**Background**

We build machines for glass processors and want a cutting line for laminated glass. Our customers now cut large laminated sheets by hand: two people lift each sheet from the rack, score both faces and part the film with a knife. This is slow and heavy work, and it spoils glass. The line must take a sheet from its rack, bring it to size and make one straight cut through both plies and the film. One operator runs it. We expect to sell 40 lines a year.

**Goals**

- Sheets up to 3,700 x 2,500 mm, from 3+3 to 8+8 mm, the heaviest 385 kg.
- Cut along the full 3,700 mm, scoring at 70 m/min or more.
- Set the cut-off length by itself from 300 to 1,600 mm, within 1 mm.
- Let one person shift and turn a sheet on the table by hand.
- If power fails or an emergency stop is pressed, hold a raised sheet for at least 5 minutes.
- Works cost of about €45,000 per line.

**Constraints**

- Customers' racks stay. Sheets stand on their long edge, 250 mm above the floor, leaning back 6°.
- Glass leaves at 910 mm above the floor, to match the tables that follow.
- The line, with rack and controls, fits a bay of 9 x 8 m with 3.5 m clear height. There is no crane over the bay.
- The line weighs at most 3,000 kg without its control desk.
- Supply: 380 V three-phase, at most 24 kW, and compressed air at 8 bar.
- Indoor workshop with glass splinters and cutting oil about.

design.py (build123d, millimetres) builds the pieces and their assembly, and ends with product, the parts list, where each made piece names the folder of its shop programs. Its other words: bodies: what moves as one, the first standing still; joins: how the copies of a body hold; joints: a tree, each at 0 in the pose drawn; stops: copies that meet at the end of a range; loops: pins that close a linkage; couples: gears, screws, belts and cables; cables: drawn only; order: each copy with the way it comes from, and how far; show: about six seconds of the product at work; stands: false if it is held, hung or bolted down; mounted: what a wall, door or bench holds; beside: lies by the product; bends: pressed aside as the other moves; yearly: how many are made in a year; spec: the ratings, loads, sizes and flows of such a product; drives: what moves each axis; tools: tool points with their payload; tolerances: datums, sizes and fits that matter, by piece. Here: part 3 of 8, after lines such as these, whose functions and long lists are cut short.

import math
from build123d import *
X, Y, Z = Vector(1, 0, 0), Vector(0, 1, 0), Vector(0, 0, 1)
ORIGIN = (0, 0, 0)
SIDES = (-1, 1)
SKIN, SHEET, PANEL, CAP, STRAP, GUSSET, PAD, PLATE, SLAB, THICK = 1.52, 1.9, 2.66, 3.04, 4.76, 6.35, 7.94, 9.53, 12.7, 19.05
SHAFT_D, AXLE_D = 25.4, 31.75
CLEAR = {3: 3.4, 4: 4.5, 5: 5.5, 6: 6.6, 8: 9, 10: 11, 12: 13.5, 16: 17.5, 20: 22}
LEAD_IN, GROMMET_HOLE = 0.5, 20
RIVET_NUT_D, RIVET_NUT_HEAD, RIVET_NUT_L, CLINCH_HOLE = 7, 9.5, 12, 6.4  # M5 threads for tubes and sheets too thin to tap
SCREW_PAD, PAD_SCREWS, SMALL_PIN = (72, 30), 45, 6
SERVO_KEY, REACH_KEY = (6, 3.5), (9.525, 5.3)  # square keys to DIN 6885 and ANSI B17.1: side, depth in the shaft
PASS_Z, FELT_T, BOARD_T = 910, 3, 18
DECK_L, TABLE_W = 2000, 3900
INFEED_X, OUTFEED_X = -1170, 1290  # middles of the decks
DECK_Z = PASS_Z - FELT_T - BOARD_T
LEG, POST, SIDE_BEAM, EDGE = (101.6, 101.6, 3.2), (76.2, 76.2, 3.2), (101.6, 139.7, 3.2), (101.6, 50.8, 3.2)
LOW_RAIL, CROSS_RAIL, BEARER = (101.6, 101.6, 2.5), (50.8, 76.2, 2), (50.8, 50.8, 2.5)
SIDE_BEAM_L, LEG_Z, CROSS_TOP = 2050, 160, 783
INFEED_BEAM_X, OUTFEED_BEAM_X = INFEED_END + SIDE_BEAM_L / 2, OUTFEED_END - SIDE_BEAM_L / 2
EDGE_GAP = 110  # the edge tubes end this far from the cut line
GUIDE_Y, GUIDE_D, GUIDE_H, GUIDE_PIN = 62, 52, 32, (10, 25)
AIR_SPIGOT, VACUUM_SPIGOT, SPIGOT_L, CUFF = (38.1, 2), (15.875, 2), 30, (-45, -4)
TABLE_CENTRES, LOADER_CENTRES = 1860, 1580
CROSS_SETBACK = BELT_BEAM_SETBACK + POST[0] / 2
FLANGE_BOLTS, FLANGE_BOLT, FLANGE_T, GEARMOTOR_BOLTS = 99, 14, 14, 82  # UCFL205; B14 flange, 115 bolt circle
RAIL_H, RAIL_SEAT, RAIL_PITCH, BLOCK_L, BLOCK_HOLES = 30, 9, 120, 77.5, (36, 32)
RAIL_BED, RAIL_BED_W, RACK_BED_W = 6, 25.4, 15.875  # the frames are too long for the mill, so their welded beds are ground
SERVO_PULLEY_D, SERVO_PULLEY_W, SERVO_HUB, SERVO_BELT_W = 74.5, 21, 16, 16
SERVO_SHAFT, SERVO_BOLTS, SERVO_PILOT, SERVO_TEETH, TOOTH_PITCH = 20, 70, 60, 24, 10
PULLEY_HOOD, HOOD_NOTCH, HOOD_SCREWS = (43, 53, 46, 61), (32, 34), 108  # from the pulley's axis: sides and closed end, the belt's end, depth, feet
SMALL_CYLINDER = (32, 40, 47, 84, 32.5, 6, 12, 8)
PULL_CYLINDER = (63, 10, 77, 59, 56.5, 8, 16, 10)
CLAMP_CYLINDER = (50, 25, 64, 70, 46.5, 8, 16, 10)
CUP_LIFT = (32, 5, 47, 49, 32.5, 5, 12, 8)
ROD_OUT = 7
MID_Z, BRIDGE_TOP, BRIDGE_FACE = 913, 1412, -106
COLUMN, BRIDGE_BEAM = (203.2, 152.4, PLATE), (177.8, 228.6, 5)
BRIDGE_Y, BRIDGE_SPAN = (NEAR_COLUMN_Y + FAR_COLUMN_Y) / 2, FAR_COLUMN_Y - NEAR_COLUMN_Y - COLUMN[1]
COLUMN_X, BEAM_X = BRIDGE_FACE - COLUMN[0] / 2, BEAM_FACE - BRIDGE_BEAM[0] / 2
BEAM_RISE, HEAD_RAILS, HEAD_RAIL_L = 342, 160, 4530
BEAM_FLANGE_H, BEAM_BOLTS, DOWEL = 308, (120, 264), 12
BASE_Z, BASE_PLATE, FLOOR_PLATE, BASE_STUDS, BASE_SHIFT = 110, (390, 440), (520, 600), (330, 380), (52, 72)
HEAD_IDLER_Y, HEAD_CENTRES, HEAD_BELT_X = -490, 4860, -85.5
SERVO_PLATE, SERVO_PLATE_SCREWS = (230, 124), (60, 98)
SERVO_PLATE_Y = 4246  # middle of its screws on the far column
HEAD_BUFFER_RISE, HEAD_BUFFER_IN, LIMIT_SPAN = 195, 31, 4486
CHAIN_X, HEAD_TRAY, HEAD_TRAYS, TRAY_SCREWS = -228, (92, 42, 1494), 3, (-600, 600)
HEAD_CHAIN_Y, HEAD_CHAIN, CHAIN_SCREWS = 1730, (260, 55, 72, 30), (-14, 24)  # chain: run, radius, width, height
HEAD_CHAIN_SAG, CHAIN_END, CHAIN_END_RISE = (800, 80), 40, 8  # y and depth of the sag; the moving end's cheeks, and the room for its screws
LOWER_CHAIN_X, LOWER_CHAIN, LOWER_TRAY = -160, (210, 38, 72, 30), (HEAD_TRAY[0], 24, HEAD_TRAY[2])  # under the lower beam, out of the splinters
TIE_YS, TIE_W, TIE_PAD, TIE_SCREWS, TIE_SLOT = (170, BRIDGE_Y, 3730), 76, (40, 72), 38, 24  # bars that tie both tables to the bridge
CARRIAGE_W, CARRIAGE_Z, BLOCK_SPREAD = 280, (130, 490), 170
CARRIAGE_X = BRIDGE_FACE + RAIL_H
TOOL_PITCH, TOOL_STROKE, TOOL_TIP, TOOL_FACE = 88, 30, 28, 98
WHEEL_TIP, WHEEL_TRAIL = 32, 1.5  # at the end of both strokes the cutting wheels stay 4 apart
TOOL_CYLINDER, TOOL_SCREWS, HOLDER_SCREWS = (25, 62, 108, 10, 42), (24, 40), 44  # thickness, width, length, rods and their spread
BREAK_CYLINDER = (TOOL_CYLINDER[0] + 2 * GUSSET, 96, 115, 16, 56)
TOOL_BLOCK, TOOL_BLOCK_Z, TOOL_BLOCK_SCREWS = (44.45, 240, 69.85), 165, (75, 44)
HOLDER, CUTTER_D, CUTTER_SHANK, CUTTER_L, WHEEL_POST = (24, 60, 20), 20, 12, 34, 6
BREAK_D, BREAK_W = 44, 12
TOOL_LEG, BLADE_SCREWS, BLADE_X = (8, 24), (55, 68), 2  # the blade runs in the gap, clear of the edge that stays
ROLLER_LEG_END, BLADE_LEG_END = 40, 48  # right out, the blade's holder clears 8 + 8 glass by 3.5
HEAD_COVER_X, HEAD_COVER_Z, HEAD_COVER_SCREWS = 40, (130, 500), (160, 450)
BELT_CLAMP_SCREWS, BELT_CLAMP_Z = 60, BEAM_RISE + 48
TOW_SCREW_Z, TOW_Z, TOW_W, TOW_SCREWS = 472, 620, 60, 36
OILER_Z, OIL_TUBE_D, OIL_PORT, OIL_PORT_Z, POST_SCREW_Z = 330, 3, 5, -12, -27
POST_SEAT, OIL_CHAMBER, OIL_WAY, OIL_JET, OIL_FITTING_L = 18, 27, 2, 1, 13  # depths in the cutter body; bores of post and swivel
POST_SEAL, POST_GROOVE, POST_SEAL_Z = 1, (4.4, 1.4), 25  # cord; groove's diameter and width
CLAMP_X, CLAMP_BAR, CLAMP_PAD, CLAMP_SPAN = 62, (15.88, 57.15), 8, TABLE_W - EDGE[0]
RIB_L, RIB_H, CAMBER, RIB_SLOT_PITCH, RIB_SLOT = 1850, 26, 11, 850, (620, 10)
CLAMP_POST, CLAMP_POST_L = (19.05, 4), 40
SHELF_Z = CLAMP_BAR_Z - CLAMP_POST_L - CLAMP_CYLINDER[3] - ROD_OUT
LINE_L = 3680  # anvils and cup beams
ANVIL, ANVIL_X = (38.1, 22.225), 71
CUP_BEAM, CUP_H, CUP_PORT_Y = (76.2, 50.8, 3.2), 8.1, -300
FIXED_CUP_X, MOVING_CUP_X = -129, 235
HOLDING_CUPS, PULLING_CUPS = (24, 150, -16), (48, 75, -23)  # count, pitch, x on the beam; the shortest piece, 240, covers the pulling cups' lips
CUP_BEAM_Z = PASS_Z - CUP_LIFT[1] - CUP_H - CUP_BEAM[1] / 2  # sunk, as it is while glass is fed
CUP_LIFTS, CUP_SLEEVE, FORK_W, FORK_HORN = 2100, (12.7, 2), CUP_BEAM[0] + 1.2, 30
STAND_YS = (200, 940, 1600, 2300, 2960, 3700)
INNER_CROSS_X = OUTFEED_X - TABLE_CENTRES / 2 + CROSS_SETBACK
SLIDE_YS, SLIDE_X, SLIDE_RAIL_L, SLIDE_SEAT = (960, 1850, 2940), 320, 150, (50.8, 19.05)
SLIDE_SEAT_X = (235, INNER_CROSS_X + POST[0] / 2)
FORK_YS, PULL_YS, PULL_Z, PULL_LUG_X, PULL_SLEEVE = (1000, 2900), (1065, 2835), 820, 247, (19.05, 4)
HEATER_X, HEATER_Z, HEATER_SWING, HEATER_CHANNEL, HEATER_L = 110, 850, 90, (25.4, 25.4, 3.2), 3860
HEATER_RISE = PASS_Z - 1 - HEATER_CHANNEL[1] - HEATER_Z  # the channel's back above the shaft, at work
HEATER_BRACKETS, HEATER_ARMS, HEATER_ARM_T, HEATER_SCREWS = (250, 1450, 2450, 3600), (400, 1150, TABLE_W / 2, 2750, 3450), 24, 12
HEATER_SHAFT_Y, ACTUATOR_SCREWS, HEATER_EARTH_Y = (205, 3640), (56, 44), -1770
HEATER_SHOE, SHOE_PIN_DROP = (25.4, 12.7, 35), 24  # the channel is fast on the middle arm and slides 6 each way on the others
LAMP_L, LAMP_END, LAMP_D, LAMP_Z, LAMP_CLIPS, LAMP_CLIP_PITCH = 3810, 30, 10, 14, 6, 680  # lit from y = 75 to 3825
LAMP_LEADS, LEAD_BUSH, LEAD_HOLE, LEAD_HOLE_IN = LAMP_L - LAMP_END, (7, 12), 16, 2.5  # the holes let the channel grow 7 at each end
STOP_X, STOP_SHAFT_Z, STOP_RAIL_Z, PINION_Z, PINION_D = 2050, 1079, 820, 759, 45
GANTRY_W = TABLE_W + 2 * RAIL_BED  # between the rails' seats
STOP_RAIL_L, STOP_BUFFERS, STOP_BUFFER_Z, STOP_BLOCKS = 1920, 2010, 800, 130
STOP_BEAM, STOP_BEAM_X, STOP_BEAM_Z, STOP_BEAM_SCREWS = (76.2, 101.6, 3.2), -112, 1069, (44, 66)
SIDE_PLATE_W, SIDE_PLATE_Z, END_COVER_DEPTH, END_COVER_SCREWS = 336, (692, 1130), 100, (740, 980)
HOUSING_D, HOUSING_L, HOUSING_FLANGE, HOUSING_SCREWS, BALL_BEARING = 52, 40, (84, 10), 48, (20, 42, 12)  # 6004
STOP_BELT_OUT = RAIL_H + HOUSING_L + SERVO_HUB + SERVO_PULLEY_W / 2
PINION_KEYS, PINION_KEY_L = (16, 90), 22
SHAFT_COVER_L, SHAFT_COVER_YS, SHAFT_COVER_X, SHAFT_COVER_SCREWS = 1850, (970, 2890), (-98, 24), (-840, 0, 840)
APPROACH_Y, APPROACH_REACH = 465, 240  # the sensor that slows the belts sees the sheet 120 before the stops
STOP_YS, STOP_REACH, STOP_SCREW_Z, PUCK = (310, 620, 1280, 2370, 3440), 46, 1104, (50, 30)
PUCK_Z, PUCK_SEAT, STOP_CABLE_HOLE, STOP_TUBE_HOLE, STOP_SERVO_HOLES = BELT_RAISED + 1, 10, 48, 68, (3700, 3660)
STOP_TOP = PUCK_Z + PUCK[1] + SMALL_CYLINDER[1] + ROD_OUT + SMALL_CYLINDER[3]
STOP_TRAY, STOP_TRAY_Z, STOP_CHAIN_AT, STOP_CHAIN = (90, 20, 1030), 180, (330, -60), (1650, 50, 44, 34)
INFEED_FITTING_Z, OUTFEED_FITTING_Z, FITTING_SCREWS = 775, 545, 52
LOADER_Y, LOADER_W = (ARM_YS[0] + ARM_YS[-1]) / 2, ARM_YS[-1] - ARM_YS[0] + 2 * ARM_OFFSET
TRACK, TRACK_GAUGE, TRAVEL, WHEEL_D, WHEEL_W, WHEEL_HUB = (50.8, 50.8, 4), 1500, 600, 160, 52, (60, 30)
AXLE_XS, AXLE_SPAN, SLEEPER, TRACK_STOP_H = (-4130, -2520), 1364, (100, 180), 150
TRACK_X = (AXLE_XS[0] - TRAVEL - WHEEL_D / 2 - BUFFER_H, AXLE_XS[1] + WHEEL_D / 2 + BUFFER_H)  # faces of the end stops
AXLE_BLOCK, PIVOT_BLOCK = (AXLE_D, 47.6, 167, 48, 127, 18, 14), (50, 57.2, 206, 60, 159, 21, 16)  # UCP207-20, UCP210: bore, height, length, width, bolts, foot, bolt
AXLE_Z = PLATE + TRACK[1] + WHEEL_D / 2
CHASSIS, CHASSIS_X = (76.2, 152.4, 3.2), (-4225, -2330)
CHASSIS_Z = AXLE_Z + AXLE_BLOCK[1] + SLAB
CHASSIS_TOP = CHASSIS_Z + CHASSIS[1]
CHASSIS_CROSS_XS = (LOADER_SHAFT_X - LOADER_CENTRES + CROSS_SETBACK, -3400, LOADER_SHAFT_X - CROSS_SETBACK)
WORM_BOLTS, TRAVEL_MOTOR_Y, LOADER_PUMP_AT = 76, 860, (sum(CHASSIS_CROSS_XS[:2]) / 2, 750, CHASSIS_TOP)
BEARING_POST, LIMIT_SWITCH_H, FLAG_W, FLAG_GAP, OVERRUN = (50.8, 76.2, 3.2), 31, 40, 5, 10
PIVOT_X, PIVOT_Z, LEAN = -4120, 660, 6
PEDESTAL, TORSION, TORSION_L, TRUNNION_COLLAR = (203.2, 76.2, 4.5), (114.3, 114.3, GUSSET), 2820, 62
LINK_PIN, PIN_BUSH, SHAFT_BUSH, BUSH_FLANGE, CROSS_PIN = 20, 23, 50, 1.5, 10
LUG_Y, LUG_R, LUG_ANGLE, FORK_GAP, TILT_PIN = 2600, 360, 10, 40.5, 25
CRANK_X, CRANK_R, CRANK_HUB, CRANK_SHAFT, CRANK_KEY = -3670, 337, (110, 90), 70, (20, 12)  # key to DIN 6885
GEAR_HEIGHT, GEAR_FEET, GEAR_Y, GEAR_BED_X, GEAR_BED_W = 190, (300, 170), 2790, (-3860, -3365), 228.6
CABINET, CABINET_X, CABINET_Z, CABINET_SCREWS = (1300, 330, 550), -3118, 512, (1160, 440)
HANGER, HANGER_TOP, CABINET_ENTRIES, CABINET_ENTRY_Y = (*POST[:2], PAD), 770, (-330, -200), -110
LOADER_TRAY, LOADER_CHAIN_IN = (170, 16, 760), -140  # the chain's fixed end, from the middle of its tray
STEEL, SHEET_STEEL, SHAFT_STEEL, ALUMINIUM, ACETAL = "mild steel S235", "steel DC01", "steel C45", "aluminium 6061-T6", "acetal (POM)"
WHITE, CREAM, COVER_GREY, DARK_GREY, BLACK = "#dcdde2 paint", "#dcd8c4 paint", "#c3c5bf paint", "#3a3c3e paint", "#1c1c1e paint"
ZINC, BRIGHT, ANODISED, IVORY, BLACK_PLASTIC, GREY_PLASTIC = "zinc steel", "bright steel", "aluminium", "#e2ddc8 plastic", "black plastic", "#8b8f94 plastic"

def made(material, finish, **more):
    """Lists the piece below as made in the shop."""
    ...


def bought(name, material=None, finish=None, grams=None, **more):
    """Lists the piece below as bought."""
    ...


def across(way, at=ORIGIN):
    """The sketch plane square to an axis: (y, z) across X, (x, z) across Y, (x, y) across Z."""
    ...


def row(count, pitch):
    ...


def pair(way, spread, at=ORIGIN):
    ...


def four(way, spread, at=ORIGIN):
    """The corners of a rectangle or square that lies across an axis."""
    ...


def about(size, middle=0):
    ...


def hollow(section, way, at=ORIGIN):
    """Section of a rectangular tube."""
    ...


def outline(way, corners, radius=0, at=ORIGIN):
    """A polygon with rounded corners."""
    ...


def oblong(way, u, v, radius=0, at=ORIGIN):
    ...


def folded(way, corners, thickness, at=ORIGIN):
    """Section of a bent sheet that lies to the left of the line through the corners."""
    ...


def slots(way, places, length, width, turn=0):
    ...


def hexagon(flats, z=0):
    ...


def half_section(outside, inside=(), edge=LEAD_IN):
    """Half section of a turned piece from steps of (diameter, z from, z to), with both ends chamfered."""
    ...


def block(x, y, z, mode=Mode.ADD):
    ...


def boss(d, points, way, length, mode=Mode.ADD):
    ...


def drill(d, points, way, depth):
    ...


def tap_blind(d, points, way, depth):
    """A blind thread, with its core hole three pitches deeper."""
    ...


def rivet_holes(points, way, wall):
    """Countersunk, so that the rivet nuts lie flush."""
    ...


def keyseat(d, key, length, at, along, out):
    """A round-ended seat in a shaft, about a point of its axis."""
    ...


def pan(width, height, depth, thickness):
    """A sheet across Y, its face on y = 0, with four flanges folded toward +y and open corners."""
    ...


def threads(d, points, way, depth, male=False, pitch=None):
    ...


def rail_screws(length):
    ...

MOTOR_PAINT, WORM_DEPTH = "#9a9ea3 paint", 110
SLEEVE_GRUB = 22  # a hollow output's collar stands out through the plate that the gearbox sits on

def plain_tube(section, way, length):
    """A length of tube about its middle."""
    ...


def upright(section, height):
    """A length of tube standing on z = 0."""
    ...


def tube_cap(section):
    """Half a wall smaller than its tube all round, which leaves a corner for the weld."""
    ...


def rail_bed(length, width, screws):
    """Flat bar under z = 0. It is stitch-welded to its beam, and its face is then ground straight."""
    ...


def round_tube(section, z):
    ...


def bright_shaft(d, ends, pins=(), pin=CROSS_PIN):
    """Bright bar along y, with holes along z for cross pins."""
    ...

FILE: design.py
@made(STEEL, WHITE)
def make_floor_plate():
    with BuildPart() as plate:
        extrude(oblong(Z, about(FLOOR_PLATE[0], BASE_SHIFT[0]), about(FLOOR_PLATE[1], BASE_SHIFT[1]), 12), SLAB / 2, both=True)
        drill(16, four(Z, BASE_STUDS, (0, 0, -SLAB / 2)), Z, SLAB)
        drill(CLEAR[12], pair(Y, BASE_STUDS[1] - 100, (0, 0, -SLAB / 2)), Z, SLAB)  # for the anchors
    return plate.part


TRAY_YS, STOP_TRAY_XS = row(HEAD_TRAYS, HEAD_TRAY[2]), about(STOP_TRAY[2], OUTFEED_BEAM_X)


@made(STEEL, WHITE)
def make_bridge_beam():
    with BuildPart() as beam:
        width, height, wall = BRIDGE_BEAM
        extrude(hollow(BRIDGE_BEAM, Y), BRIDGE_SPAN / 2 - SLAB, both=True)
        drill(5, [(width / 2, y, z) for y in rail_screws(HEAD_RAIL_L) for z in row(2, HEAD_RAILS)], -X, wall)
        drill(5, four(X, (LIMIT_SPAN, FITTING_SCREWS), (width / 2, 0, 0)), -X, wall)
        drill(5, [(CHAIN_X - BEAM_X, tray + y, height / 2) for tray in TRAY_YS for y in TRAY_SCREWS], -Z, wall)
        drill(5, pair(X, CHAIN_SCREWS[1], (CHAIN_X - BEAM_X, HEAD_CHAIN_Y + CHAIN_SCREWS[0] - BRIDGE_Y, height / 2)), -Z, wall)
    return beam.part


@made(STEEL, WHITE)
def make_head_rail_bed():
    return rail_bed(HEAD_RAIL_L, RAIL_BED_W, rail_screws(HEAD_RAIL_L))


@made(STEEL, WHITE)
def make_beam_flange():
    with BuildPart() as flange:
        back = (0, -SLAB / 2, 0)
        extrude(oblong(Y, about(BRIDGE_BEAM[0]), about(BEAM_FLANGE_H - 2 * CAP), 8), SLAB / 2, both=True)
        drill(CLEAR[10], four(Y, BEAM_BOLTS, back), Y, SLAB)
        drill(DOWEL, pair(Z, BEAM_BOLTS[1], back), Y, SLAB)
        drill(120, [back], Y, SLAB)
    return flange.part


@made(STEEL, WHITE)
def make_servo_plate():
    """About the servo's shaft."""
    with BuildPart() as plate:
        extrude(oblong(X, (60 - SERVO_PLATE[0], 60), about(SERVO_PLATE[1]), 10), GUSSET)
        drill(SERVO_PILOT, [ORIGIN], X, GUSSET)
        drill(CLEAR[6], four(X, SERVO_BOLTS), X, GUSSET)
        drill(CLEAR[8], four(X, SERVO_PLATE_SCREWS, (0, SERVO_PLATE_Y - HEAD_IDLER_Y - HEAD_CENTRES, 0)), X, GUSSET)
        drill(5, pair(Z, HOOD_SCREWS), X, GUSSET)
    return plate.part


@made(SHEET_STEEL, COVER_GREY)
def make_pulley_hood():
    """Over a head belt's pulley, about its axis. The belt leaves toward +x, its runs on both sides of a tongue."""
    with BuildPart() as hood:
        side, end, depth, foot = PULLEY_HOOD
        tongue, height = HOOD_NOTCH
        hat = [(-foot, 0), (-side, 0), (-side, depth), (side, depth), (side, 0), (foot, 0)]
        extrude(folded(X, hat, SKIN, (SKIN - side, 0, 0)), side + end - 2 * SKIN)
        extrude(folded(Y, [(-side, 1), (-side, depth), (end, depth), (end, 1)], SKIN), side - SKIN, both=True)
        for s in SIDES:
            block((end - 1, end + 3), (s * tongue, s * side), (0, height), Mode.SUBTRACT)
        drill(CLEAR[5], pair(Y, HOOD_SCREWS), Z, SKIN)
    return hood.part


def tray_section(size):
    width, height, _ = size
    return folded(X, [(-width / 2, height), (-width / 2, 0), (width / 2, 0), (width / 2, height)], SHEET)


@made(SHEET_STEEL, COVER_GREY)
def make_head_chain_tray():
    with BuildPart() as tray:
        extrude(tray_section(HEAD_TRAY), HEAD_TRAY[2] / 2, both=True)
        drill(CLEAR[5], [(x, 0, 0) for x in TRAY_SCREWS], Z, SHEET)
        drill(CLEAR[5], pair(Y, CHAIN_SCREWS[1], (HEAD_CHAIN_Y + CHAIN_SCREWS[0] - BRIDGE_Y, 0, 0)), Z, SHEET)
    return tray.part


@made(SHEET_STEEL, BLACK)
def make_lower_chain_tray():
    with BuildPart() as tray:
        extrude(tray_section(LOWER_TRAY), LOWER_TRAY[2] / 2, both=True)
        drill(CLEAR[4], pair(Y, CHAIN_SCREWS[1], (HEAD_CHAIN_Y + CHAIN_SCREWS[0] - BRIDGE_Y, 0, 0)), Z, SHEET)
    return tray.part


@made(SHEET_STEEL, DARK_GREY)
def make_loader_chain_tray():
    """Anchored to the floor at both ends."""
    with BuildPart() as tray:
        extrude(tray_section(LOADER_TRAY), LOADER_TRAY[2] / 2, both=True)
        drill(CLEAR[8], four(Z, (LOADER_TRAY[2] - 50, LOADER_TRAY[0] - 36)), Z, SHEET)
    return tray.part


@made(STEEL, DARK_GREY)
def make_chain_pad():
    """Gives the screws of the loader chain's fixed end their thread."""
    with BuildPart() as pad:
        extrude(oblong(Z, about(30), about(60), 4), PLATE)
        drill(5, pair(Y, CHAIN_SCREWS[1]), Z, PLATE)
    return pad.part


TIE_XS = (INFEED_X + TABLE_CENTRES / 2 - CROSS_SETBACK, INNER_CROSS_X)  # the tables' inner cross rails
TIE_Z = LEG_Z + (LOW_RAIL[1] + CROSS_RAIL[1]) / 2 + SLAB
LOWER_CHAIN_Z = TIE_Z + SLAB + SHEET


@made(STEEL, BLACK)
def make_table_tie():
    """Takes the separating pull back to the bridge. The slots set the tables square to the cut."""
    with BuildPart() as tie:
        extrude(oblong(Z, (TIE_XS[0] - 30, TIE_XS[1] + 30), about(TIE_W), 8), SLAB)
        extrude(slots(Z, [(x, y) for x in TIE_XS for y in row(2, TIE_SCREWS)], TIE_SLOT, CLEAR[12]), SLAB, mode=Mode.SUBTRACT)
    return tie.part


@made(STEEL, WHITE)
def make_tie_hanger():
    """About the lower beam's rear bottom edge; it stands on a table tie."""
    with BuildPart() as hanger:
        foot = TIE_Z + SLAB - MID_Z + BEAM_RISE + BRIDGE_BEAM[1] / 2
        extrude(outline(Y, [(-35, foot), (78, foot), (78, -40), (165, -18), (165, 0), (0, 0), (0, 210), (-35, 210)], 5), SLAB / 2, both=True)
    return hanger.part


@made(STEEL, WHITE)
def make_tie_pad():
    with BuildPart() as pad:
        extrude(oblong(Z, about(TIE_PAD[0]), about(TIE_PAD[1]), 4), SLAB)
        drill(12, pair(Y, TIE_SCREWS), Z, SLAB)
    return pad.part


@made(SHEET_STEEL, WHITE)
def make_stop_chain_tray():
    with BuildPart() as tray:
        extrude(tray_section(STOP_TRAY), STOP_TRAY[2] / 2, both=True)
        drill(CLEAR[4], pair(Y, CHAIN_SCREWS[1], (STOP_CHAIN_AT[0] + CHAIN_SCREWS[0] - STOP_TRAY_XS[0], STOP_CHAIN_AT[1] + STOP_TRAY[0] / 2, 0)), Z, SHEET)
    return tray.part


# ---------------------------------------------------------------- Heads

CARRIAGE_FACE = CARRIAGE_X + SLAB
HEAD_BLOCKS = four(X, (BLOCK_SPREAD, HEAD_RAILS), (CARRIAGE_FACE, 0, BEAM_RISE))
TOOL_YS = row(3, TOOL_PITCH)
EDGE_SENSOR_AT = (CARRIAGE_FACE + TOOL_BLOCK[0] - 10, TOOL_BLOCK[1] / 2, TOOL_BLOCK_Z)  # it looks down past the clamp bar
BREAK_Z, HOLDER_FLANGE, BLADE_T = TOOL_TIP + BREAK_D / 2, 10, 0.6


@made(ALUMINIUM, ANODISED)
def make_carriage_plate():
    with BuildPart() as plate:
        extrude(oblong(X, about(CARRIAGE_W), CARRIAGE_Z, 8, (CARRIAGE_X, 0, 0)), SLAB)
        drill(CLEAR[5], [p for at in HEAD_BLOCKS for p in four(X, BLOCK_HOLES, at)], -X, SLAB)
        drill(CLEAR[6], four(X, TOOL_BLOCK_SCREWS, (CARRIAGE_X, 0, TOOL_BLOCK_Z)) + pair(Y, BELT_CLAMP_SCREWS, (CARRIAGE_X, 0, BELT_CLAMP_Z)), X, SLAB)
        drill(6, pair(Y, TOW_SCREWS, (CARRIAGE_X, 0, TOW_SCREW_Z)), X, SLAB)
        drill(5, pair(Y, FITTING_SCREWS, (CARRIAGE_X, 0, OILER_Z)), X, SLAB)
        for s in SIDES:
            tap_blind(5, [(CARRIAGE_X + SLAB / 2, s * CARRIAGE_W / 2, z) for z in HEAD_COVER_SCREWS], Y * -s, 12)
    return plate.part


@made(ALUMINIUM, ANODISED)
def make_tool_block():
    with BuildPart() as spacer:
        depth, width, height = TOOL_BLOCK
        extrude(oblong(X, about(width), about(height, TOOL_BLOCK_Z), at=(CARRIAGE_FACE, 0, 0)), depth)
        tap_blind(6, four(X, TOOL_BLOCK_SCREWS, (CARRIAGE_FACE, 0, TOOL_BLOCK_Z)), X, 15)
        tap_blind(5, [p for y in TOOL_YS for p in four(X, TOOL_SCREWS, (CARRIAGE_FACE + depth, y, TOOL_BLOCK_Z))], -X, 13)
        tap_blind(5, pair(Z, FITTING_SCREWS, EDGE_SENSOR_AT), -Y, 11)
    return spacer.part


@made(ALUMINIUM, ANODISED)
def make_tool_spacer():
    """Brings a slim cylinder out to the cut line."""
    with BuildPart() as spacer:
        back = (-BREAK_CYLINDER[0] / 2, 0, TOOL_BLOCK_Z)
        extrude(oblong(X, about(48), about(64), 4, back), GUSSET)
        drill(CLEAR[6], four(X, TOOL_SCREWS, back), X, GUSSET)
    return spacer.part


@made(ALUMINIUM, ANODISED)
def make_cutter_holder():
    with BuildPart() as holder:
        extrude(oblong(Z, about(HOLDER[0]), about(HOLDER[1]), 4), -HOLDER[2])
        drill(CUTTER_SHANK, [ORIGIN], -Z, HOLDER[2])
        drill(CLEAR[5], pair(Y, HOLDER_SCREWS), -Z, HOLDER[2])
        drill(6, [(0, 0, -HOLDER[2] / 2)], X, HOLDER[0])
    return holder.part


@made("brass C360", "brass")
def make_cutter_body():
    """The oil enters a blind chamber behind the wheel's post, and its only way out is through the post to the wheel."""
    with BuildPart() as body:
        r, core, seat, floor = WHEEL_POST / 2, WHEEL_POST / 2 - 0.1, POST_SEAT - CUTTER_L, OIL_CHAMBER - CUTTER_L
        revolve(half_section([(CUTTER_D, -CUTTER_L, 0), (CUTTER_SHANK - 0.03, 0, HOLDER[2] - 1)]), Axis.Z)
        bore = [(0, -CUTTER_L), (r + LEAD_IN, -CUTTER_L), (r, LEAD_IN - CUTTER_L), (r, seat), (core, seat), (core, floor), (0, floor + 0.6 * core)]
        revolve(outline(Y, bore), Axis.Z, mode=Mode.SUBTRACT)
        tap_blind(OIL_PORT, [(0, CUTTER_D / 2, OIL_PORT_Z)], -Y, 6.5)
        drill(4, [(0, 0, POST_SCREW_Z)], X, CUTTER_D)
    return body.part


@bought("push-in fitting M5 for 3 mm tube, with check valve and sealant-coated thread", "brass", "chrome", 4, threads=threads(OIL_PORT, [ORIGIN], -Z, 5, True))
def make_oil_fitting():
    """Its check valve keeps the way to the wheel full between cuts, on the inverted head too."""
    with BuildPart() as fitting:
        revolve(half_section([(OIL_PORT, -5, 0), (6.5, 0, OIL_FITTING_L)], [(OIL_WAY, -5, 6), (OIL_TUBE_D, 6, OIL_FITTING_L)]), Axis.Z)
        extrude(hexagon(7), 5)
        drill(OIL_WAY, [ORIGIN], Z, 5)
    return fitting.part


@bought("O-ring 4.2 x 1", "rubber FKM", "black rubber", 0.1)
def make_post_seal():
    with BuildPart() as seal:
        Torus((POST_GROOVE[0] + POST_SEAL) / 2, POST_SEAL / 2)
    return seal.part


WHEEL_UNIT = "swivel cutting head: carbide wheel 5.6 x 1.1, 145 degrees, in a trailing fork on a sealed ball bearing, hollow 6 mm post for oil feed"

@bought(WHEEL_UNIT, "steel", BRIGHT, 8)
def make_wheel_post():
    with BuildPart() as post:
        shoulder = TOOL_FACE - HOLDER[2] - CUTTER_L - WHEEL_TIP
        low, high = about(POST_GROOVE[1], POST_SEAL_Z)
        revolve(half_section([(13, 7, shoulder), (WHEEL_POST - 0.02, shoulder, low), (POST_GROOVE[0], low, high), (WHEEL_POST - 0.02, high, 28)]), Axis.Z)
        drill(OIL_WAY, [ORIGIN], Z, 28)
        drill(4.06, [(0, 0, 7)], Z, 3)
        drill(7.06, [(0, 0, 8.47)], Z, 2.06)
    return post.part


@bought(WHEEL_UNIT, "steel", BRIGHT, 3)
def make_cutting_wheel():
    """With its fork, the edge at z = 0. It trails the swivel, and so lines up with the cut. The hollow swivel ends over the wheel's rim."""
    with BuildPart() as fork:
        extrude(oblong(Z, about(6), about(9), 1, (0, 0, 1.5)), 5.4)
        block(about(1.2), about(10), (0, 6), Mode.SUBTRACT)
        hub = Vector(0, -WHEEL_TRAIL, 2.8)
        revolve(outline(Y, [(-0.55, 2.8), (-0.55, 0.17), (0, 0), (0.55, 0.17), (0.55, 2.8)], at=Y * hub.Y), Axis(hub, X))
        boss(1.4, [hub - X * 2], X, 4)
        boss(4, [(0, 0, 6.9)], Z, 2)
        boss(7, [(0, 0, 8.5)], Z, 2)
        drill(OIL_JET, [(0, 0, 6)], Z, 4.5)
    return fork.part


def tool_leg(face, end, thread, heights):
    """A flange under the tool slide, with a leg whose face carries the tool."""
    with BuildPart() as leg:
        thick, wide = TOOL_LEG
        half = [(wide / 2, end), (wide / 2, TOOL_FACE - HOLDER_FLANGE), (HOLDER[1] / 2, TOOL_FACE - HOLDER_FLANGE), (HOLDER[1] / 2, TOOL_FACE)]
        extrude(outline(X, half + [(-u, v) for u, v in half[::-1]], 3.5, (face - thick, 0, 0)), thick)
        extrude(oblong(X, about(HOLDER[1]), (TOOL_FACE - HOLDER_FLANGE, TOOL_FACE), 3.5, (face, 0, 0)), 7 - face)
        drill(CLEAR[5], pair(Y, HOLDER_SCREWS, (0, 0, TOOL_FACE)), -Z, HOLDER_FLANGE)
        drill(thread, [(face, 0, z) for z in heights], -X, thick)
    return leg.part


@made(ALUMINIUM, ANODISED)
def make_roller_holder():
    return tool_leg(-BREAK_W / 2, ROLLER_LEG_END, 8, [BREAK_Z])


@made(ALUMINIUM, ANODISED)
def make_blade_holder():
    return tool_leg(BLADE_X - BLADE_T / 2, BLADE_LEG_END, 4, BLADE_SCREWS)


@bought("film knife blade 0.6 x 18 x 50, ground both sides", "tool steel", BRIGHT, 4)
def make_film_blade():
    """Its edge faces +y, the way that it cuts."""
    with BuildPart() as blade:
        tip = TOOL_TIP - 3
        extrude(outline(Z, [(0, 9), (BLADE_T / 2, 6), (BLADE_T / 2, -9), (-BLADE_T / 2, -9), (-BLADE_T / 2, 6)], at=(0, 0, tip)), 50)
        extrude(outline(X, [(8, tip), (-10, tip), (-10, tip + 14)]), 1, both=True, mode=Mode.SUBTRACT)
        drill(CLEAR[4], [(-1, 0, z) for z in BLADE_SCREWS], X, 2)
    return blade.part


@made(SHEET_STEEL, COVER_GREY)
def make_head_cover():
    with BuildPart() as cover:
        side, back = CARRIAGE_W / 2 + SKIN, CARRIAGE_X + 1
        section = folded(Z, [(back, -side), (HEAD_COVER_X, -side), (HEAD_COVER_X, side), (back, side)], SKIN, (0, 0, HEAD_COVER_Z[0]))
        extrude(section, HEAD_COVER_Z[1] - HEAD_COVER_Z[0])
        drill(CLEAR[5], [(CARRIAGE_X + SLAB / 2, -side, z) for z in HEAD_COVER_SCREWS], Y, 2 * side)
    return cover.part


LOWER_TOW_Z = MID_Z - LOWER_CHAIN_Z - 2 * LOWER_CHAIN[1] - LOWER_CHAIN[3] - CHAIN_END_RISE


def tow_arm(chain_x, z):
    """Draws a head's cable chain."""
    with BuildPart() as arm:
        x = CARRIAGE_FACE + CAP
        extrude(folded(Y, [(x, TOW_SCREW_Z - 14), (x, z), (chain_x - HEAD_CHAIN[2] / 2 - 4, z)], CAP), TOW_W / 2, both=True)
        drill(CLEAR[6], pair(Y, TOW_SCREWS, (x, 0, TOW_SCREW_Z)), -X, CAP)
        drill(CLEAR[4], pair(X, CHAIN_SCREWS[1], (chain_x, 0, z)), -Z, CAP)
    return arm.part


@made(SHEET_STEEL, COVER_GREY)
def make_tow_arm():
    return tow_arm(CHAIN_X, TOW_Z)


@made(SHEET_STEEL, BLACK)
def make_lower_tow_arm():
    return tow_arm(LOWER_CHAIN_X, LOWER_TOW_Z)


# ---------------------------------------------------------------- Clamps, cup beams and heater


@made(STEEL, WHITE)
def make_clamp_shelf():
    """Closes an edge tube and carries a clamp cylinder; about the cylinder's seat."""
    with BuildPart() as shelf:
        back = EDGE_GAP - CLAMP_X
        extrude(folded(Y, [(-CLAMP_CYLINDER[2] / 2 - 2, -GUSSET), (back, -GUSSET), (back, DECK_Z - 1 - SHELF_Z)], GUSSET), EDGE[0] / 2 - 1, both=True)
        drill(CLEAR[CLAMP_CYLINDER[5]], four(Z, CLAMP_CYLINDER[4]), -Z, GUSSET)
    return shelf.part


@made(STEEL, WHITE)
def make_clamp_bar():
    """Flat bar on edge."""
    with BuildPart() as bar:
        extrude(oblong(Y, about(CLAMP_BAR[0]), (0, CLAMP_BAR[1])), CLAMP_SPAN / 2 + 25, both=True)
        drill(CLEAR[10], pair(Y, CLAMP_SPAN), Z, CLAMP_BAR[1])
    return bar.part


@made(STEEL, WHITE)
def make_clamp_rib():
    """Half of the clamp bar's cambered lower edge, from the middle outward. It is welded on between its slots, flush with both faces."""
    with BuildPart() as rib:
        with BuildSketch(across(X)):
            with BuildLine():
                TangentArc((0, -RIB_H), (RIB_L, CAMBER - RIB_H), tangent=(1, 0))
                Polyline((RIB_L, CAMBER - RIB_H), (RIB_L, 0), (0, 0), (0, -RIB_H))
            make_face()
            with Locations((0, 0), (RIB_SLOT_PITCH, 0)):
                RectangleRounded(RIB_SLOT[0], 2 * RIB_SLOT[1], 4, mode=Mode.SUBTRACT)
        extrude(amount=CLAMP_BAR[0] / 2, both=True)
    return rib.part


@made(STEEL, WHITE)
def make_clamp_post():
    return round_tube(CLAMP_POST, (-CLAMP_POST_L, 0))


@bought("self-adhesive EPDM sponge strip 16 x 8", "foam", "black rubber", 90)
def make_clamp_pad():
    with BuildPart() as pad:
        with BuildSketch(across(X, (0, 0, -RIB_H))):
            with BuildLine():
                for z in (0, -CLAMP_PAD):
                    ThreePointArc((-RIB_L, z + CAMBER), (0, z), (RIB_L, z + CAMBER))
                for s in SIDES:
                    Line((s * RIB_L, CAMBER), (s * RIB_L, CAMBER - CLAMP_PAD))
            make_face()
        extrude(amount=CLAMP_BAR[0] / 2, both=True)
    return pad.part


@made(STEEL, DARK_GREY)
def make_anvil():
    with BuildPart() as anvil:
        extrude(oblong(Y, about(ANVIL[0]), about(ANVIL[1])), LINE_L / 2, both=True)
    return anvil.part


@made("felt", "#55524e felt")
def make_anvil_felt():
    with BuildPart() as felt:
        extrude(oblong(Z, about(ANVIL[0] - 8), about(LINE_L / 2)), FELT_T)
    return felt.part


def cup_places(cups):
    count, pitch, x = cups
    return [(x, y, CUP_BEAM[1] / 2) for y in row(count, pitch)]


def cup_beam(cups):
    """The tube is the cups' vacuum tank."""
    with BuildPart() as beam:
        extrude(hollow(CUP_BEAM, Y), LINE_L / 2, both=True)
        drill(10, cup_places(cups), -Z, CUP_BEAM[2])
        drill(VACUUM_SPIGOT[0], [(0, CUP_PORT_Y, -CUP_BEAM[1] / 2)], Z, CUP_BEAM[2])
        drill(CUP_SLEEVE[0], pair(Y, CUP_LIFTS, (0, 0, -CUP_BEAM[1] / 2)), Z, CUP_BEAM[1])
    return beam.part


@made(STEEL, DARK_GREY)
def make_fixed_cup_beam():
    return cup_beam(HOLDING_CUPS)


@made(STEEL, WHITE)
def make_moving_cup_beam():
    return cup_beam(PULLING_CUPS)


@made(STEEL, WHITE)
def make_bar_cap():
    """Closes the cup beams and the loader's cup bars and bearing posts."""
    return tube_cap(CUP_BEAM)


def flat_cup(d):
    """Its free lip stands 3 under the felt, or 2 above it when the beam is lifted; it is drawn as the glass presses it"""
    with BuildPart() as cup:
        revolve(outline(Y, [(2, -8), (5, -8), (5, 0), (d / 2 - 6, 0), (d / 2, CUP_H), (d / 2 - 2, CUP_H), (d / 2 - 8, 5), (2, 5)]), Axis.Z)
    return cup.part


@bought("flat vacuum cup 45 mm, silicone, with flow valve that shuts unless the whole lip seals, on a steel nipple M10 x 1 with sealing ring", "steel", "#d8d8d4 plastic", 22, threads=threads(10, [ORIGIN], -Z, 8, True, 1))
def make_holding_cup():
    return flat_cup(45)


@bought("flat vacuum cup 50 mm, nitrile, with flow valve that shuts unless the whole lip seals, on a steel nipple M10 x 1 with sealing ring", "steel", "black rubber", 25, threads=threads(10, [ORIGIN], -Z, 8, True, 1))
def make_pulling_cup():
    return flat_cup(50)


CUP_BEAM_UNDER, LOWER_BEAM_TOP = CUP_BEAM_Z - CUP_BEAM[1] / 2, MID_Z - BEAM_RISE + BRIDGE_BEAM[1] / 2
INNER_CROSS_FACE, ANVIL_Z = INNER_CROSS_X - POST[0] / 2, PASS_Z - FELT_T - ANVIL[1] / 2
PULL_ROD_END = INNER_CROSS_FACE - PLATE - PULL_CYLINDER[3] - ROD_OUT - PULL_CYLINDER[1]
CUP_CARRIAGE_Z, FORK_TOP, CUP_SLEEVE_TOP = CROSS_TOP + SLIDE_SEAT[1] + RAIL_H, ANVIL_Z - ANVIL[1] / 2, CUP_BEAM[1] / 2 + 1.5


@made(STEEL, WHITE)
def make_cup_beam_sleeve():
    """Welded through a cup beam, it stands on a lift cylinder's rod."""
    return round_tube(CUP_SLEEVE, (CUP_CARRIAGE_Z + ROD_OUT - CUP_BEAM_Z, CUP_SLEEVE_TOP))


@made(STEEL, DARK_GREY)
def make_anvil_stand():
    """On the lower beam: it carries the infeed's anvil, and its fork guides the holding cups' beam."""
    with BuildPart() as stand:
        half, nose = FORK_W / 2, -ANVIL_X + ANVIL[0] / 2 - FIXED_CUP_X
        floor, foot = CUP_BEAM_UNDER - 4 - FORK_TOP, LOWER_BEAM_TOP - FORK_TOP
        corners = [(-110, foot), (4, foot), (26, -120), (26, -85), (nose, -45), (nose, 0), (half, 0), (half, floor), (-half, floor), (-half, 0), (-half - FORK_HORN, 0)]
        extrude(outline(Y, corners, 4), SLAB / 2, both=True)
    return stand.part


@made(STEEL, WHITE)
def make_cup_lift_seat():
    with BuildPart() as seat:
        reach = STAND_YS[1] - SLAB / 2 - (TABLE_W - CUP_LIFTS) / 2
        extrude(oblong(Z, about(52), about(2 * reach), 4), -SLAB)
        drill(5, four(Z, CUP_LIFT[4]), -Z, SLAB)
    return seat.part


@made(STEEL, WHITE)
def make_slide_seat():
    """About the middle of its rail."""
    with BuildPart() as seat:
        extrude(oblong(X, about(SLIDE_SEAT[0]), (-SLIDE_SEAT[1], 0), at=(SLIDE_SEAT_X[0] - SLIDE_X, 0, 0)), SLIDE_SEAT_X[1] - SLIDE_SEAT_X[0])
        drill(5, [(x, 0, 0) for x in rail_screws(SLIDE_RAIL_L)], -Z, SLIDE_SEAT[1])
    return seat.part


@made(STEEL, WHITE)
def make_cup_carriage():
    """Rides on the three short rails; the pulling cups' lift cylinders hang under it."""
    with BuildPart() as plate:
        half, end, tip = 33, CUP_LIFTS / 2 + 35, SLIDE_X - MOVING_CUP_X + 32
        shoes = [y - TABLE_W / 2 for y in SLIDE_YS]
        edge = [corner for y in shoes for corner in ((half, y - 30), (tip, y - 30), (tip, y + 30), (half, y + 30))]
        extrude(outline(Z, [(-half, end), (-half, -end), (half, -end), *edge, (half, end)], 3), SLAB)
        boss(90, [(0, CUP_PORT_Y, 0)], Z, SLAB)
        drill(48, [(0, CUP_PORT_Y, 0)], Z, SLAB)
        drill(CLEAR[5], [p for y in shoes for p in four(Z, BLOCK_HOLES, (SLIDE_X - MOVING_CUP_X, y, 0))], Z, SLAB)
        drill(16, pair(Y, CUP_LIFTS), Z, SLAB)
        drill(5, [p for at in pair(Y, CUP_LIFTS) for p in four(Z, CUP_LIFT[4], at)], Z, SLAB)
    return plate.part


@made(STEEL, WHITE)
def make_cup_beam_fork():
    """Under the carriage: the pulling cups' beam rises in it, and is pulled by it."""
    with BuildPart() as fork:
        floor, outer = CUP_CARRIAGE_Z - FORK_TOP, FORK_W / 2 + FORK_HORN
        half = [(outer, floor - 36), (outer, 0), (FORK_W / 2, 0), (FORK_W / 2, floor)]
        extrude(outline(Y, half + [(-x, z) for x, z in half[::-1]], 4), SLAB / 2, both=True)
    return fork.part


@made(STEEL, WHITE)
def make_pull_plate():
    with BuildPart() as plate:
        extrude(oblong(X, about(90), (CROSS_TOP - 66 - PULL_Z, 45), 8), -PLATE)
        drill(CLEAR[8], four(X, PULL_CYLINDER[4]), -X, PLATE)
    return plate.part


@made(STEEL, WHITE)
def make_pull_lug():
    with BuildPart() as lug:
        extrude(oblong(X, about(100), (-22, CUP_CARRIAGE_Z - PULL_Z), 5), -PLATE)
        drill(CLEAR[10], [ORIGIN], -X, PLATE)
    return lug.part


@made(STEEL, ZINC)
def make_pull_sleeve():
    with BuildPart() as sleeve:
        d, wall = PULL_SLEEVE
        boss(d, [ORIGIN], X, PULL_ROD_END - PULL_LUG_X)
        drill(d - 2 * wall, [ORIGIN], X, PULL_ROD_END - PULL_LUG_X)
    return sleeve.part


@made(STEEL, WHITE)
def make_heater_bracket():
    """About the heater's shaft, which goes up into the slot; it carries the outfeed's anvil."""
    with BuildPart() as bracket:
        nose, top, root, seat, slot = -74, ANVIL_Z - ANVIL[1] / 2 - HEATER_Z, INNER_CROSS_FACE - HEATER_X, CROSS_TOP - HEATER_Z, 19.5
        corners = [(nose, top), (72, top), (72, -22), (root, seat - 4), (root, seat - 72), (slot, -70), (slot, slot), (-slot, slot), (-slot, -42), (nose + 16, -42), (nose, -20)]
        extrude(outline(Y, corners, 5), PLATE, dir=Y)
        drill(FLANGE_BOLT, pair(X, FLANGE_BOLTS), Y, PLATE)
        drill(CLEAR[6], four(Y, ACTUATOR_SCREWS), Y, PLATE)
    return bracket.part


@made(SHAFT_STEEL, BRIGHT)
def make_heater_shaft():
    return bright_shaft(SHAFT_D, HEATER_SHAFT_Y, HEATER_ARMS, SMALL_PIN)


@made(ALUMINIUM, ANODISED)
def make_heater_arm():
    with BuildPart() as arm:
        hub, tip = SHAFT_D / 2 + 10, -HEATER_X - 13
        corners = [(hub, -hub), (hub, hub), (-60, hub), (tip + 28, HEATER_RISE), (tip, HEATER_RISE), (tip, -2), (-hub, -hub)]
        extrude(outline(Y, corners, 7), HEATER_ARM_T / 2, both=True)
        drill(SHAFT_D, [(0, -HEATER_ARM_T / 2, 0)], Y, HEATER_ARM_T)
        drill(SMALL_PIN, [(0, 0, -hub)], Z, 2 * hub)
        drill(8, [(-HEATER_X, -HEATER_ARM_T / 2, HEATER_RISE - SHOE_PIN_DROP)], Y, HEATER_ARM_T)
        tap_blind(5, pair(Y, HEATER_SCREWS, (-HEATER_X, 0, HEATER_RISE)), -Z, 11)
    return arm.part


SLIDING_ARMS = [y - TABLE_W / 2 for y in HEATER_ARMS if y != TABLE_W / 2]
SHOE_YS = [y + (HEATER_ARM_T + GUIDE_PIN[1]) / 2 for y in SLIDING_ARMS]
CHANNEL_SCREWS, CLIP_YS = row(2, HEATER_SCREWS) + SHOE_YS, row(LAMP_CLIPS, LAMP_CLIP_PITCH)


@made(ALUMINIUM, ANODISED)
def make_heater_shoe():
    """Holds the channel down on an arm, and slides on that arm's pin as the channel warms."""
    with BuildPart() as shoe:
        width, thick, height = HEATER_SHOE
        extrude(oblong(Z, about(width), about(thick)), -height)
        drill(GUIDE_PIN[0] + 0.2, [(0, -thick / 2, -SHOE_PIN_DROP)], Y, thick)
        tap_blind(5, [ORIGIN], -Z, 11)
    return shoe.part


def channel_corners(width, height, wall):
    half = [(width / 2, 0), (width / 2, height), (width / 2 - wall, height), (width / 2 - wall, wall)]
    return half + [(-x, z) for x, z in half[::-1]]


@made("aluminium 6063-T6", "polished aluminium")
def make_heater_reflector():
    with BuildPart() as channel:
        wall = HEATER_CHANNEL[2]
        extrude(outline(Y, channel_corners(*HEATER_CHANNEL)), HEATER_L / 2, both=True)
        drill(CLEAR[5], [(0, y, 0) for y in CHANNEL_SCREWS], Z, wall)
        drill(CLEAR[4], [(0, y, 0) for y in CLIP_YS], Z, wall)
        drill(LEAD_HOLE, pair(Y, LAMP_LEADS - 2 * LEAD_HOLE_IN), Z, wall)
        drill(CLEAR[6], [(0, HEATER_EARTH_Y, 0)], Z, wall)
    return channel.part


@bought("short-wave infrared tube 380 V 9 kW, 3750 lit, gold-backed, with ceramic ends and lead bushes", "glass", "#d9a441 plastic", 420)
def make_heater_tube():
    """Its bushes take the leads out through the channel's back."""
    with BuildPart() as lamp:
        boss(LAMP_D, [(0, -LAMP_LEADS / 2, LAMP_Z)], Y, LAMP_LEADS)
        for y in row(2, LAMP_LEADS):
            block(about(14), about(LAMP_END, y), about(12, LAMP_Z))
        boss(LEAD_BUSH[0], pair(Y, LAMP_LEADS, (0, 0, LAMP_Z)), -Z, LAMP_Z + LEAD_BUSH[1])
    return lamp.part


CLIP_T = 0.5


@bought("spring clip for a 10 mm infrared tube", "stainless spring steel 301", "stainless steel", 2, flexible=True)
def make_lamp_clip():
    """The tube slides in it lengthwise."""
    with BuildPart() as clip:
        with BuildSketch(across(Y)):
            for grown, mode in ((CLIP_T, Mode.ADD), (0, Mode.SUBTRACT)):
                with Locations((0, CLIP_T - grown)):
                    Rectangle(LAMP_D - 1 + 2 * grown, LAMP_Z + 6, align=(Align.CENTER, Align.MIN), mode=mode)
                with Locations((0, LAMP_Z)):
                    Circle(LAMP_D / 2 + grown, mode=mode)
        extrude(amount=6, both=True)
        drill(CLEAR[4], [ORIGIN], Z, CLIP_T)
    return clip.part


# ---------------------------------------------------------------- Stop beam

STOP_BEAM_AT, PINION_AT = Vector(STOP_BEAM_X, 0, STOP_BEAM_Z - STOP_SHAFT_Z), Vector(0, 0, PINION_Z - STOP_SHAFT_Z)
STOP_BLOCK_ATS = pair(X, STOP_BLOCKS, (0, 0, STOP_RAIL_Z - STOP_SHAFT_Z))
SIDE_PLATE_MID, GIRDER_END, COVER_SCREW_X = sum(SIDE_PLATE_Z) / 2, GANTRY_W / 2 + RAIL_H - CAP, SHAFT_COVER_X[0] + 10
STOP_GROMMETS = [Vector(0, y - TABLE_W / 2, STOP_BEAM[1] / 2) for y in (*[y - STOP_TUBE_HOLE for y in STOP_YS], *STOP_SERVO_HOLES)]


@made(STEEL, WHITE)
def make_stop_beam():
    with BuildPart() as beam:
        extrude(hollow(STOP_BEAM, Y), GIRDER_END - PLATE, both=True)
        rivet_holes([(COVER_SCREW_X - STOP_BEAM_X, y + at - TABLE_W / 2, STOP_BEAM[1] / 2) for y in SHAFT_COVER_YS for at in SHAFT_COVER_SCREWS], -Z, STOP_BEAM[2])
        rivet_holes(pair(Y, FITTING_SCREWS, (0, APPROACH_Y - TABLE_W / 2, -STOP_BEAM[1] / 2)), Z, STOP_BEAM[2])
        drill(GROMMET_HOLE, STOP_GROMMETS, -Z, STOP_BEAM[2])
    return beam.part


@made(STEEL, WHITE)
def make_stop_beam_end():
    with BuildPart() as plate:
        extrude(oblong(Y, about(STOP_BEAM[0]), about(STOP_BEAM[1]), 2 * STOP_BEAM[2]), PLATE / 2, both=True)
        drill(8, four(Y, STOP_BEAM_SCREWS, (0, -PLATE / 2, 0)), Y, PLATE)
        drill(STOP_CABLE_HOLE, [(0, -PLATE / 2, 0)], Y, PLATE)
    return plate.part


@made(SHEET_STEEL, ZINC)
def make_girder_shim():
    """Cut from the gauge that fills the gap left when both side plates run free on their rails"""
    with BuildPart() as shim:
        extrude(oblong(Y, about(STOP_BEAM[0]), about(STOP_BEAM[1]), 2 * STOP_BEAM[2]), CAP / 2, both=True)
        drill(CLEAR[8], four(Y, STOP_BEAM_SCREWS, (0, -CAP / 2, 0)), Y, CAP)
        drill(STOP_CABLE_HOLE, [(0, -CAP / 2, 0)], Y, CAP)
    return shim.part


@made(SHEET_STEEL, COVER_GREY)
def make_cross_shaft_cover():
    """Lies on the stop beam's top, z = 0."""
    with BuildPart() as cover:
        back, front = SHAFT_COVER_X
        extrude(folded(Y, [(front, -62), (front, SKIN), (back, SKIN)], SKIN), SHAFT_COVER_L / 2, both=True)
        drill(CLEAR[5], [(COVER_SCREW_X, y, 0) for y in SHAFT_COVER_SCREWS], Z, SKIN)
    return cover.part


@made(STEEL, WHITE)
def make_cross_shaft_lug():
    with BuildPart() as lug:
        extrude(oblong(Y, (STOP_BEAM_X + STOP_BEAM[0] / 2, 68), (-44, 34), 5), PLATE, dir=Y)
        drill(40, [ORIGIN], Y, PLATE)
        drill(FLANGE_BOLT, pair(X, FLANGE_BOLTS), Y, PLATE)
    return lug.part


@made(ALUMINIUM, ANODISED)
def make_side_plate():
    with BuildPart() as plate:
        extrude(oblong(Y, about(SIDE_PLATE_W), [z - STOP_SHAFT_Z for z in SIDE_PLATE_Z], 6), SLAB, dir=Y)
        drill(SERVO_PILOT, [ORIGIN], Y, SLAB)
        drill(CLEAR[6], four(Y, SERVO_BOLTS), Y, SLAB)
        drill(FLANGE_BOLT, pair(X, FLANGE_BOLTS), Y, SLAB)
        drill(CLEAR[8], four(Y, STOP_BEAM_SCREWS, STOP_BEAM_AT), Y, SLAB)
        drill(CLEAR[5], [p for at in STOP_BLOCK_ATS for p in four(Y, BLOCK_HOLES, at)], Y, SLAB)
        drill(HOUSING_D, [PINION_AT], Y, SLAB)
        drill(6, four(Y, HOUSING_SCREWS, PINION_AT), Y, SLAB)
        drill(STOP_CABLE_HOLE, [STOP_BEAM_AT], Y, SLAB)
        for s in SIDES:
            tap_blind(5, [(s * SIDE_PLATE_W / 2, SLAB / 2, z - STOP_SHAFT_Z) for z in END_COVER_SCREWS], X * -s, 12)
    return plate.part


@made(ALUMINIUM, ANODISED)
def make_pinion_housing():
    with BuildPart() as housing:
        (flange_d, flange_t), seat, width = HOUSING_FLANGE, BALL_BEARING[1] - 0.02, BALL_BEARING[2]  # N7 seats for 6004 bearings
        outside = [(HOUSING_D - 0.05, 0, SLAB), (flange_d, SLAB, SLAB + flange_t), (HOUSING_D, SLAB + flange_t, HOUSING_L)]
        revolve(half_section(outside, [(seat, 0, width), (seat - 5, width, HOUSING_L - width), (seat, HOUSING_L - width, HOUSING_L)]), Axis.Z)
        drill(CLEAR[6], four(Z, HOUSING_SCREWS, (0, 0, SLAB)), Z, flange_t)
    return housing.part


@made(SHAFT_STEEL, BRIGHT)
def make_pinion_shaft():
    with BuildPart() as shaft:
        revolve(half_section([(SERVO_SHAFT + 0.01, 2, STOP_BELT_OUT + SERVO_PULLEY_W / 2)], edge=1), Axis.Z)
        for z in PINION_KEYS:
            extrude(keyseat(SERVO_SHAFT, SERVO_KEY, PINION_KEY_L, (0, 0, z), Z, X), SERVO_KEY[0], mode=Mode.SUBTRACT)
    return shaft.part


@made(SHAFT_STEEL, BRIGHT)
def make_cross_shaft():
    return bright_shaft(SHAFT_D, about(GANTRY_W + 2 * (STOP_BELT_OUT + SERVO_PULLEY_W / 2 + SERVO_HUB)), [GANTRY_W / 2 + RAIL_H + SLEEVE_GRUB], SMALL_PIN)


STOP_TOW = Vector(STOP_X + 100, STOP_CHAIN_AT[1], SIDE_PLATE_Z[0] - SKIN - 0.5)  # where the chain ends under the near cover


@made(SHEET_STEEL, COVER_GREY)
def make_end_cover():
    with BuildPart() as cover:
        width, height = SIDE_PLATE_W + 2 * SKIN, SIDE_PLATE_Z[1] - SIDE_PLATE_Z[0] + 2 * SKIN + 1
        pan(width, height, END_COVER_DEPTH, SKIN)
        drill(CLEAR[5], [(-width / 2, END_COVER_DEPTH - SLAB / 2, z - SIDE_PLATE_MID) for z in END_COVER_SCREWS], X, width)
        drill(STOP_CABLE_HOLE, [(STOP_BEAM_X, END_COVER_DEPTH - 37, -height / 2)], Z, SKIN)
        tow = Vector(STOP_TOW.X - STOP_X, STOP_TOW.Y + RAIL_BED + RAIL_H + END_COVER_DEPTH, -height / 2)
        drill(CLINCH_HOLE, [tow + at for at in STOP_END_SCREWS], Z, SKIN)
    return cover.part


@made(STEEL, ZINC)
def make_stop_bracket():
    with BuildPart() as bracket:
        screw_z, seat = STOP_SCREW_Z - STOP_TOP, (-STOP_REACH, 0, 0)
        extrude(folded(Y, [(-STOP_REACH - 30, 0), (0, 0), (0, screw_z + 22)], PLATE), SCREW_PAD[0] / 2, both=True)
        drill(CLEAR[6], four(Z, SMALL_CYLINDER[4], seat), Z, PLATE)
        drill(21, [seat], Z, PLATE)
        drill(CLEAR[6], pair(Y, PAD_SCREWS, (0, 0, screw_z)), -X, PLATE)
    return bracket.part


@made(ACETAL, IVORY)
def make_stop_puck():
    with BuildPart() as puck:
        revolve(half_section([(PUCK[0], 0, PUCK[1])], [(18, 0, PUCK_SEAT), (CLEAR[8], PUCK_SEAT, PUCK[1])]), Axis.Z)
    return puck.part


# ---------------------------------------------------------------- Loader trolley


@made(STEEL, DARK_GREY)
def make_floor_rail():
    return plain_tube(TRACK, X, TRACK_X[1] - TRACK_X[0])


@made(STEEL, DARK_GREY)
def make_sleeper():
    """Anchored to the floor through its two holes."""
    with BuildPart() as sleeper:
        extrude(oblong(Z, about(SLEEPER[0]), about(SLEEPER[1]), 8), PLATE)
        drill(CLEAR[12], pair(Y, SLEEPER[1] - 50), Z, PLATE)
    return sleeper.part


@made(STEEL, DARK_GREY)
def make_rail_stop():
    with BuildPart() as stop:
        extrude(oblong(X, about(TRACK[0]), (0, TRACK_STOP_H), 2 * TRACK[2]), PLATE / 2, both=True)
        drill(8, [(-PLATE / 2, 0, AXLE_Z - PLATE)], X, PLATE)
    return stop.part


@made(STEEL, DARK_GREY)
def make_track_flag():
    """Stands on a floor rail between the wheels; the trolley's switch finds home and the far end by two of them."""
    with BuildPart() as flag:
        extrude(oblong(Y, about(FLAG_W), (PLATE + TRACK[1], CHASSIS_Z - LIMIT_SWITCH_H - FLAG_GAP), 3), SLAB / 2, both=True)
    return flag.part


@made(STEEL, WHITE)
def make_chassis_side():
    return plain_tube(CHASSIS, X, CHASSIS_X[1] - CHASSIS_X[0])


@made(STEEL, WHITE)
def make_chassis_cross_beam():
    """The two holes take the track switch on the middle beam, and vent the others."""
    with BuildPart() as beam:
        extrude(hollow(CHASSIS, Y), (LOADER_W - CHASSIS[0]) / 2, both=True)
        rivet_holes(pair(Y, FITTING_SCREWS, (0, TRACK_GAUGE / 2, -CHASSIS[1] / 2)), Z, CHASSIS[2])
    return beam.part


CROSS_FACES = [x for middle in CHASSIS_CROSS_XS for x in about(CHASSIS[0], middle)]
WHEEL_BEAM_XS = list(zip([CHASSIS_X[0], *CROSS_FACES[1::2]], CROSS_FACES[::2]))  # each length ends on a cross beam


def wheel_beam(start, end):
    return plain_tube(CHASSIS, X, end - start)


@made(STEEL, WHITE)
def make_front_wheel_beam():
    return wheel_beam(*WHEEL_BEAM_XS[0])


@made(STEEL, WHITE)
def make_middle_wheel_beam():
    return wheel_beam(*WHEEL_BEAM_XS[1])


@made(STEEL, WHITE)
def make_rear_wheel_beam():
    return wheel_beam(*WHEEL_BEAM_XS[2])


@made(STEEL, WHITE)
def make_chassis_cap():
    return tube_cap(CHASSIS)


@made(STEEL, WHITE)
def make_conveyor_post():
    return upright(POST, CROSS_TOP - CHASSIS_TOP)


@made(STEEL, WHITE)
def make_bearing_post():
    """Slim, to clear the tips of the lowered cup bars."""
    return upright(BEARING_POST, CROSS_TOP - CHASSIS_TOP)


@made(STEEL, WHITE)
def make_post_cap():
    return tube_cap(POST)


@made(STEEL, WHITE)
def make_cabinet_hanger():
    with BuildPart() as hanger:
        extrude(hollow(HANGER, Z), HANGER_TOP - CHASSIS_Z)
        drill(8, pair(Z, CABINET_SCREWS[1], (0, -HANGER[1] / 2, CABINET_Z - CHASSIS_Z)), Y, HANGER[2])
    return hanger.part


@made(STEEL, WHITE)
def make_hanger_cap():
    return tube_cap(HANGER)


def bearing_pad(unit, length, thickness):
    with BuildPart() as pad:
        extrude(oblong(Z, about(length), about(CHASSIS[0])), thickness)
        drill(unit[6], pair(X, unit[4]), Z, thickness)
    return pad.part


@made(STEEL, WHITE)
def make_axle_pad():
    return bearing_pad(AXLE_BLOCK, AXLE_BLOCK[2] + 8, SLAB)


@made(STEEL, WHITE)
def make_pivot_pad():
    return bearing_pad(PIVOT_BLOCK, PIVOT_BLOCK[2] + 8, THICK)


PEDESTAL_TOP = PIVOT_Z - PIVOT_BLOCK[1] - THICK


@made(STEEL, WHITE)
def make_pivot_pedestal():
    return upright(PEDESTAL, PEDESTAL_TOP - CHASSIS_TOP)

@made(STEEL, WHITE)
def make_gear_bed():
    with BuildPart() as bed:
        extrude(oblong(Z, [x - CRANK_X for x in GEAR_BED_X], about(GEAR_BED_W)), THICK)
        drill(16, four(Z, GEAR_FEET), Z, THICK)
    return bed.part


@made(STEEL, WHITE)
def make_travel_torque_plate():
    with BuildPart() as plate:
        edge, slot = CROSS_FACES[0] - AXLE_XS[0], 23
        extrude(outline(Y, [(-58, -58), (-slot, -58), (-slot, slot), (slot, slot), (slot, -58), (58, -58), (80, 0), (edge, 66), (edge, 190), (-58, 70)], 5), PLATE, dir=Y)
        drill(CLEAR[10], four(Y, WORM_BOLTS), Y, PLATE)
    return plate.part


WHEEL_FLANGE = (WHEEL_D + 28, 8)
WHEEL_PIN_OUT = WHEEL_W / 2 + WHEEL_FLANGE[1] + WHEEL_HUB[1] / 2
WHEEL_PINS, AXLE_END = row(2, TRACK_GAUGE + 2 * WHEEL_PIN_OUT), (TRACK_GAUGE + WHEEL_HUB[1]) / 2 + WHEEL_PIN_OUT


@made(SHAFT_STEEL, BRIGHT)
def make_trailing_axle():
    return bright_shaft(AXLE_D, (-AXLE_END, AXLE_END), WHEEL_PINS)


@made(SHAFT_STEEL, BRIGHT)
def make_driven_axle():
    """The front one: it keeps its grip with a sheet on the arms."""
    motor = TRAVEL_MOTOR_Y - LOADER_Y
    return bright_shaft(AXLE_D, (motor - WORM_DEPTH, AXLE_END), [*WHEEL_PINS, motor + SLEEVE_GRUB])


@made(SHAFT_STEEL, "blackened steel")
def make_track_wheel():
    with BuildPart() as wheel:
        back = WHEEL_W / 2 + WHEEL_FLANGE[1]
        outside = [(WHEEL_D, *about(WHEEL_W)), (WHEEL_FLANGE[0], WHEEL_W / 2, back), (WHEEL_HUB[0], back, back + WHEEL_HUB[1])]
        revolve(half_section(outside, [(AXLE_D + 0.03, -WHEEL_W / 2, back + WHEEL_HUB[1])], 1), Axis.Z)
        drill(CROSS_PIN, [(0, -WHEEL_HUB[0], WHEEL_PIN_OUT)], Y, 2 * WHEEL_HUB[0])
    return wheel.part


# ---------------------------------------------------------------- Tilting arms and their crank drive

LUG_PIN = Vector(0, 0, LUG_R).rotate(Axis.Y, -LUG_ANGLE)
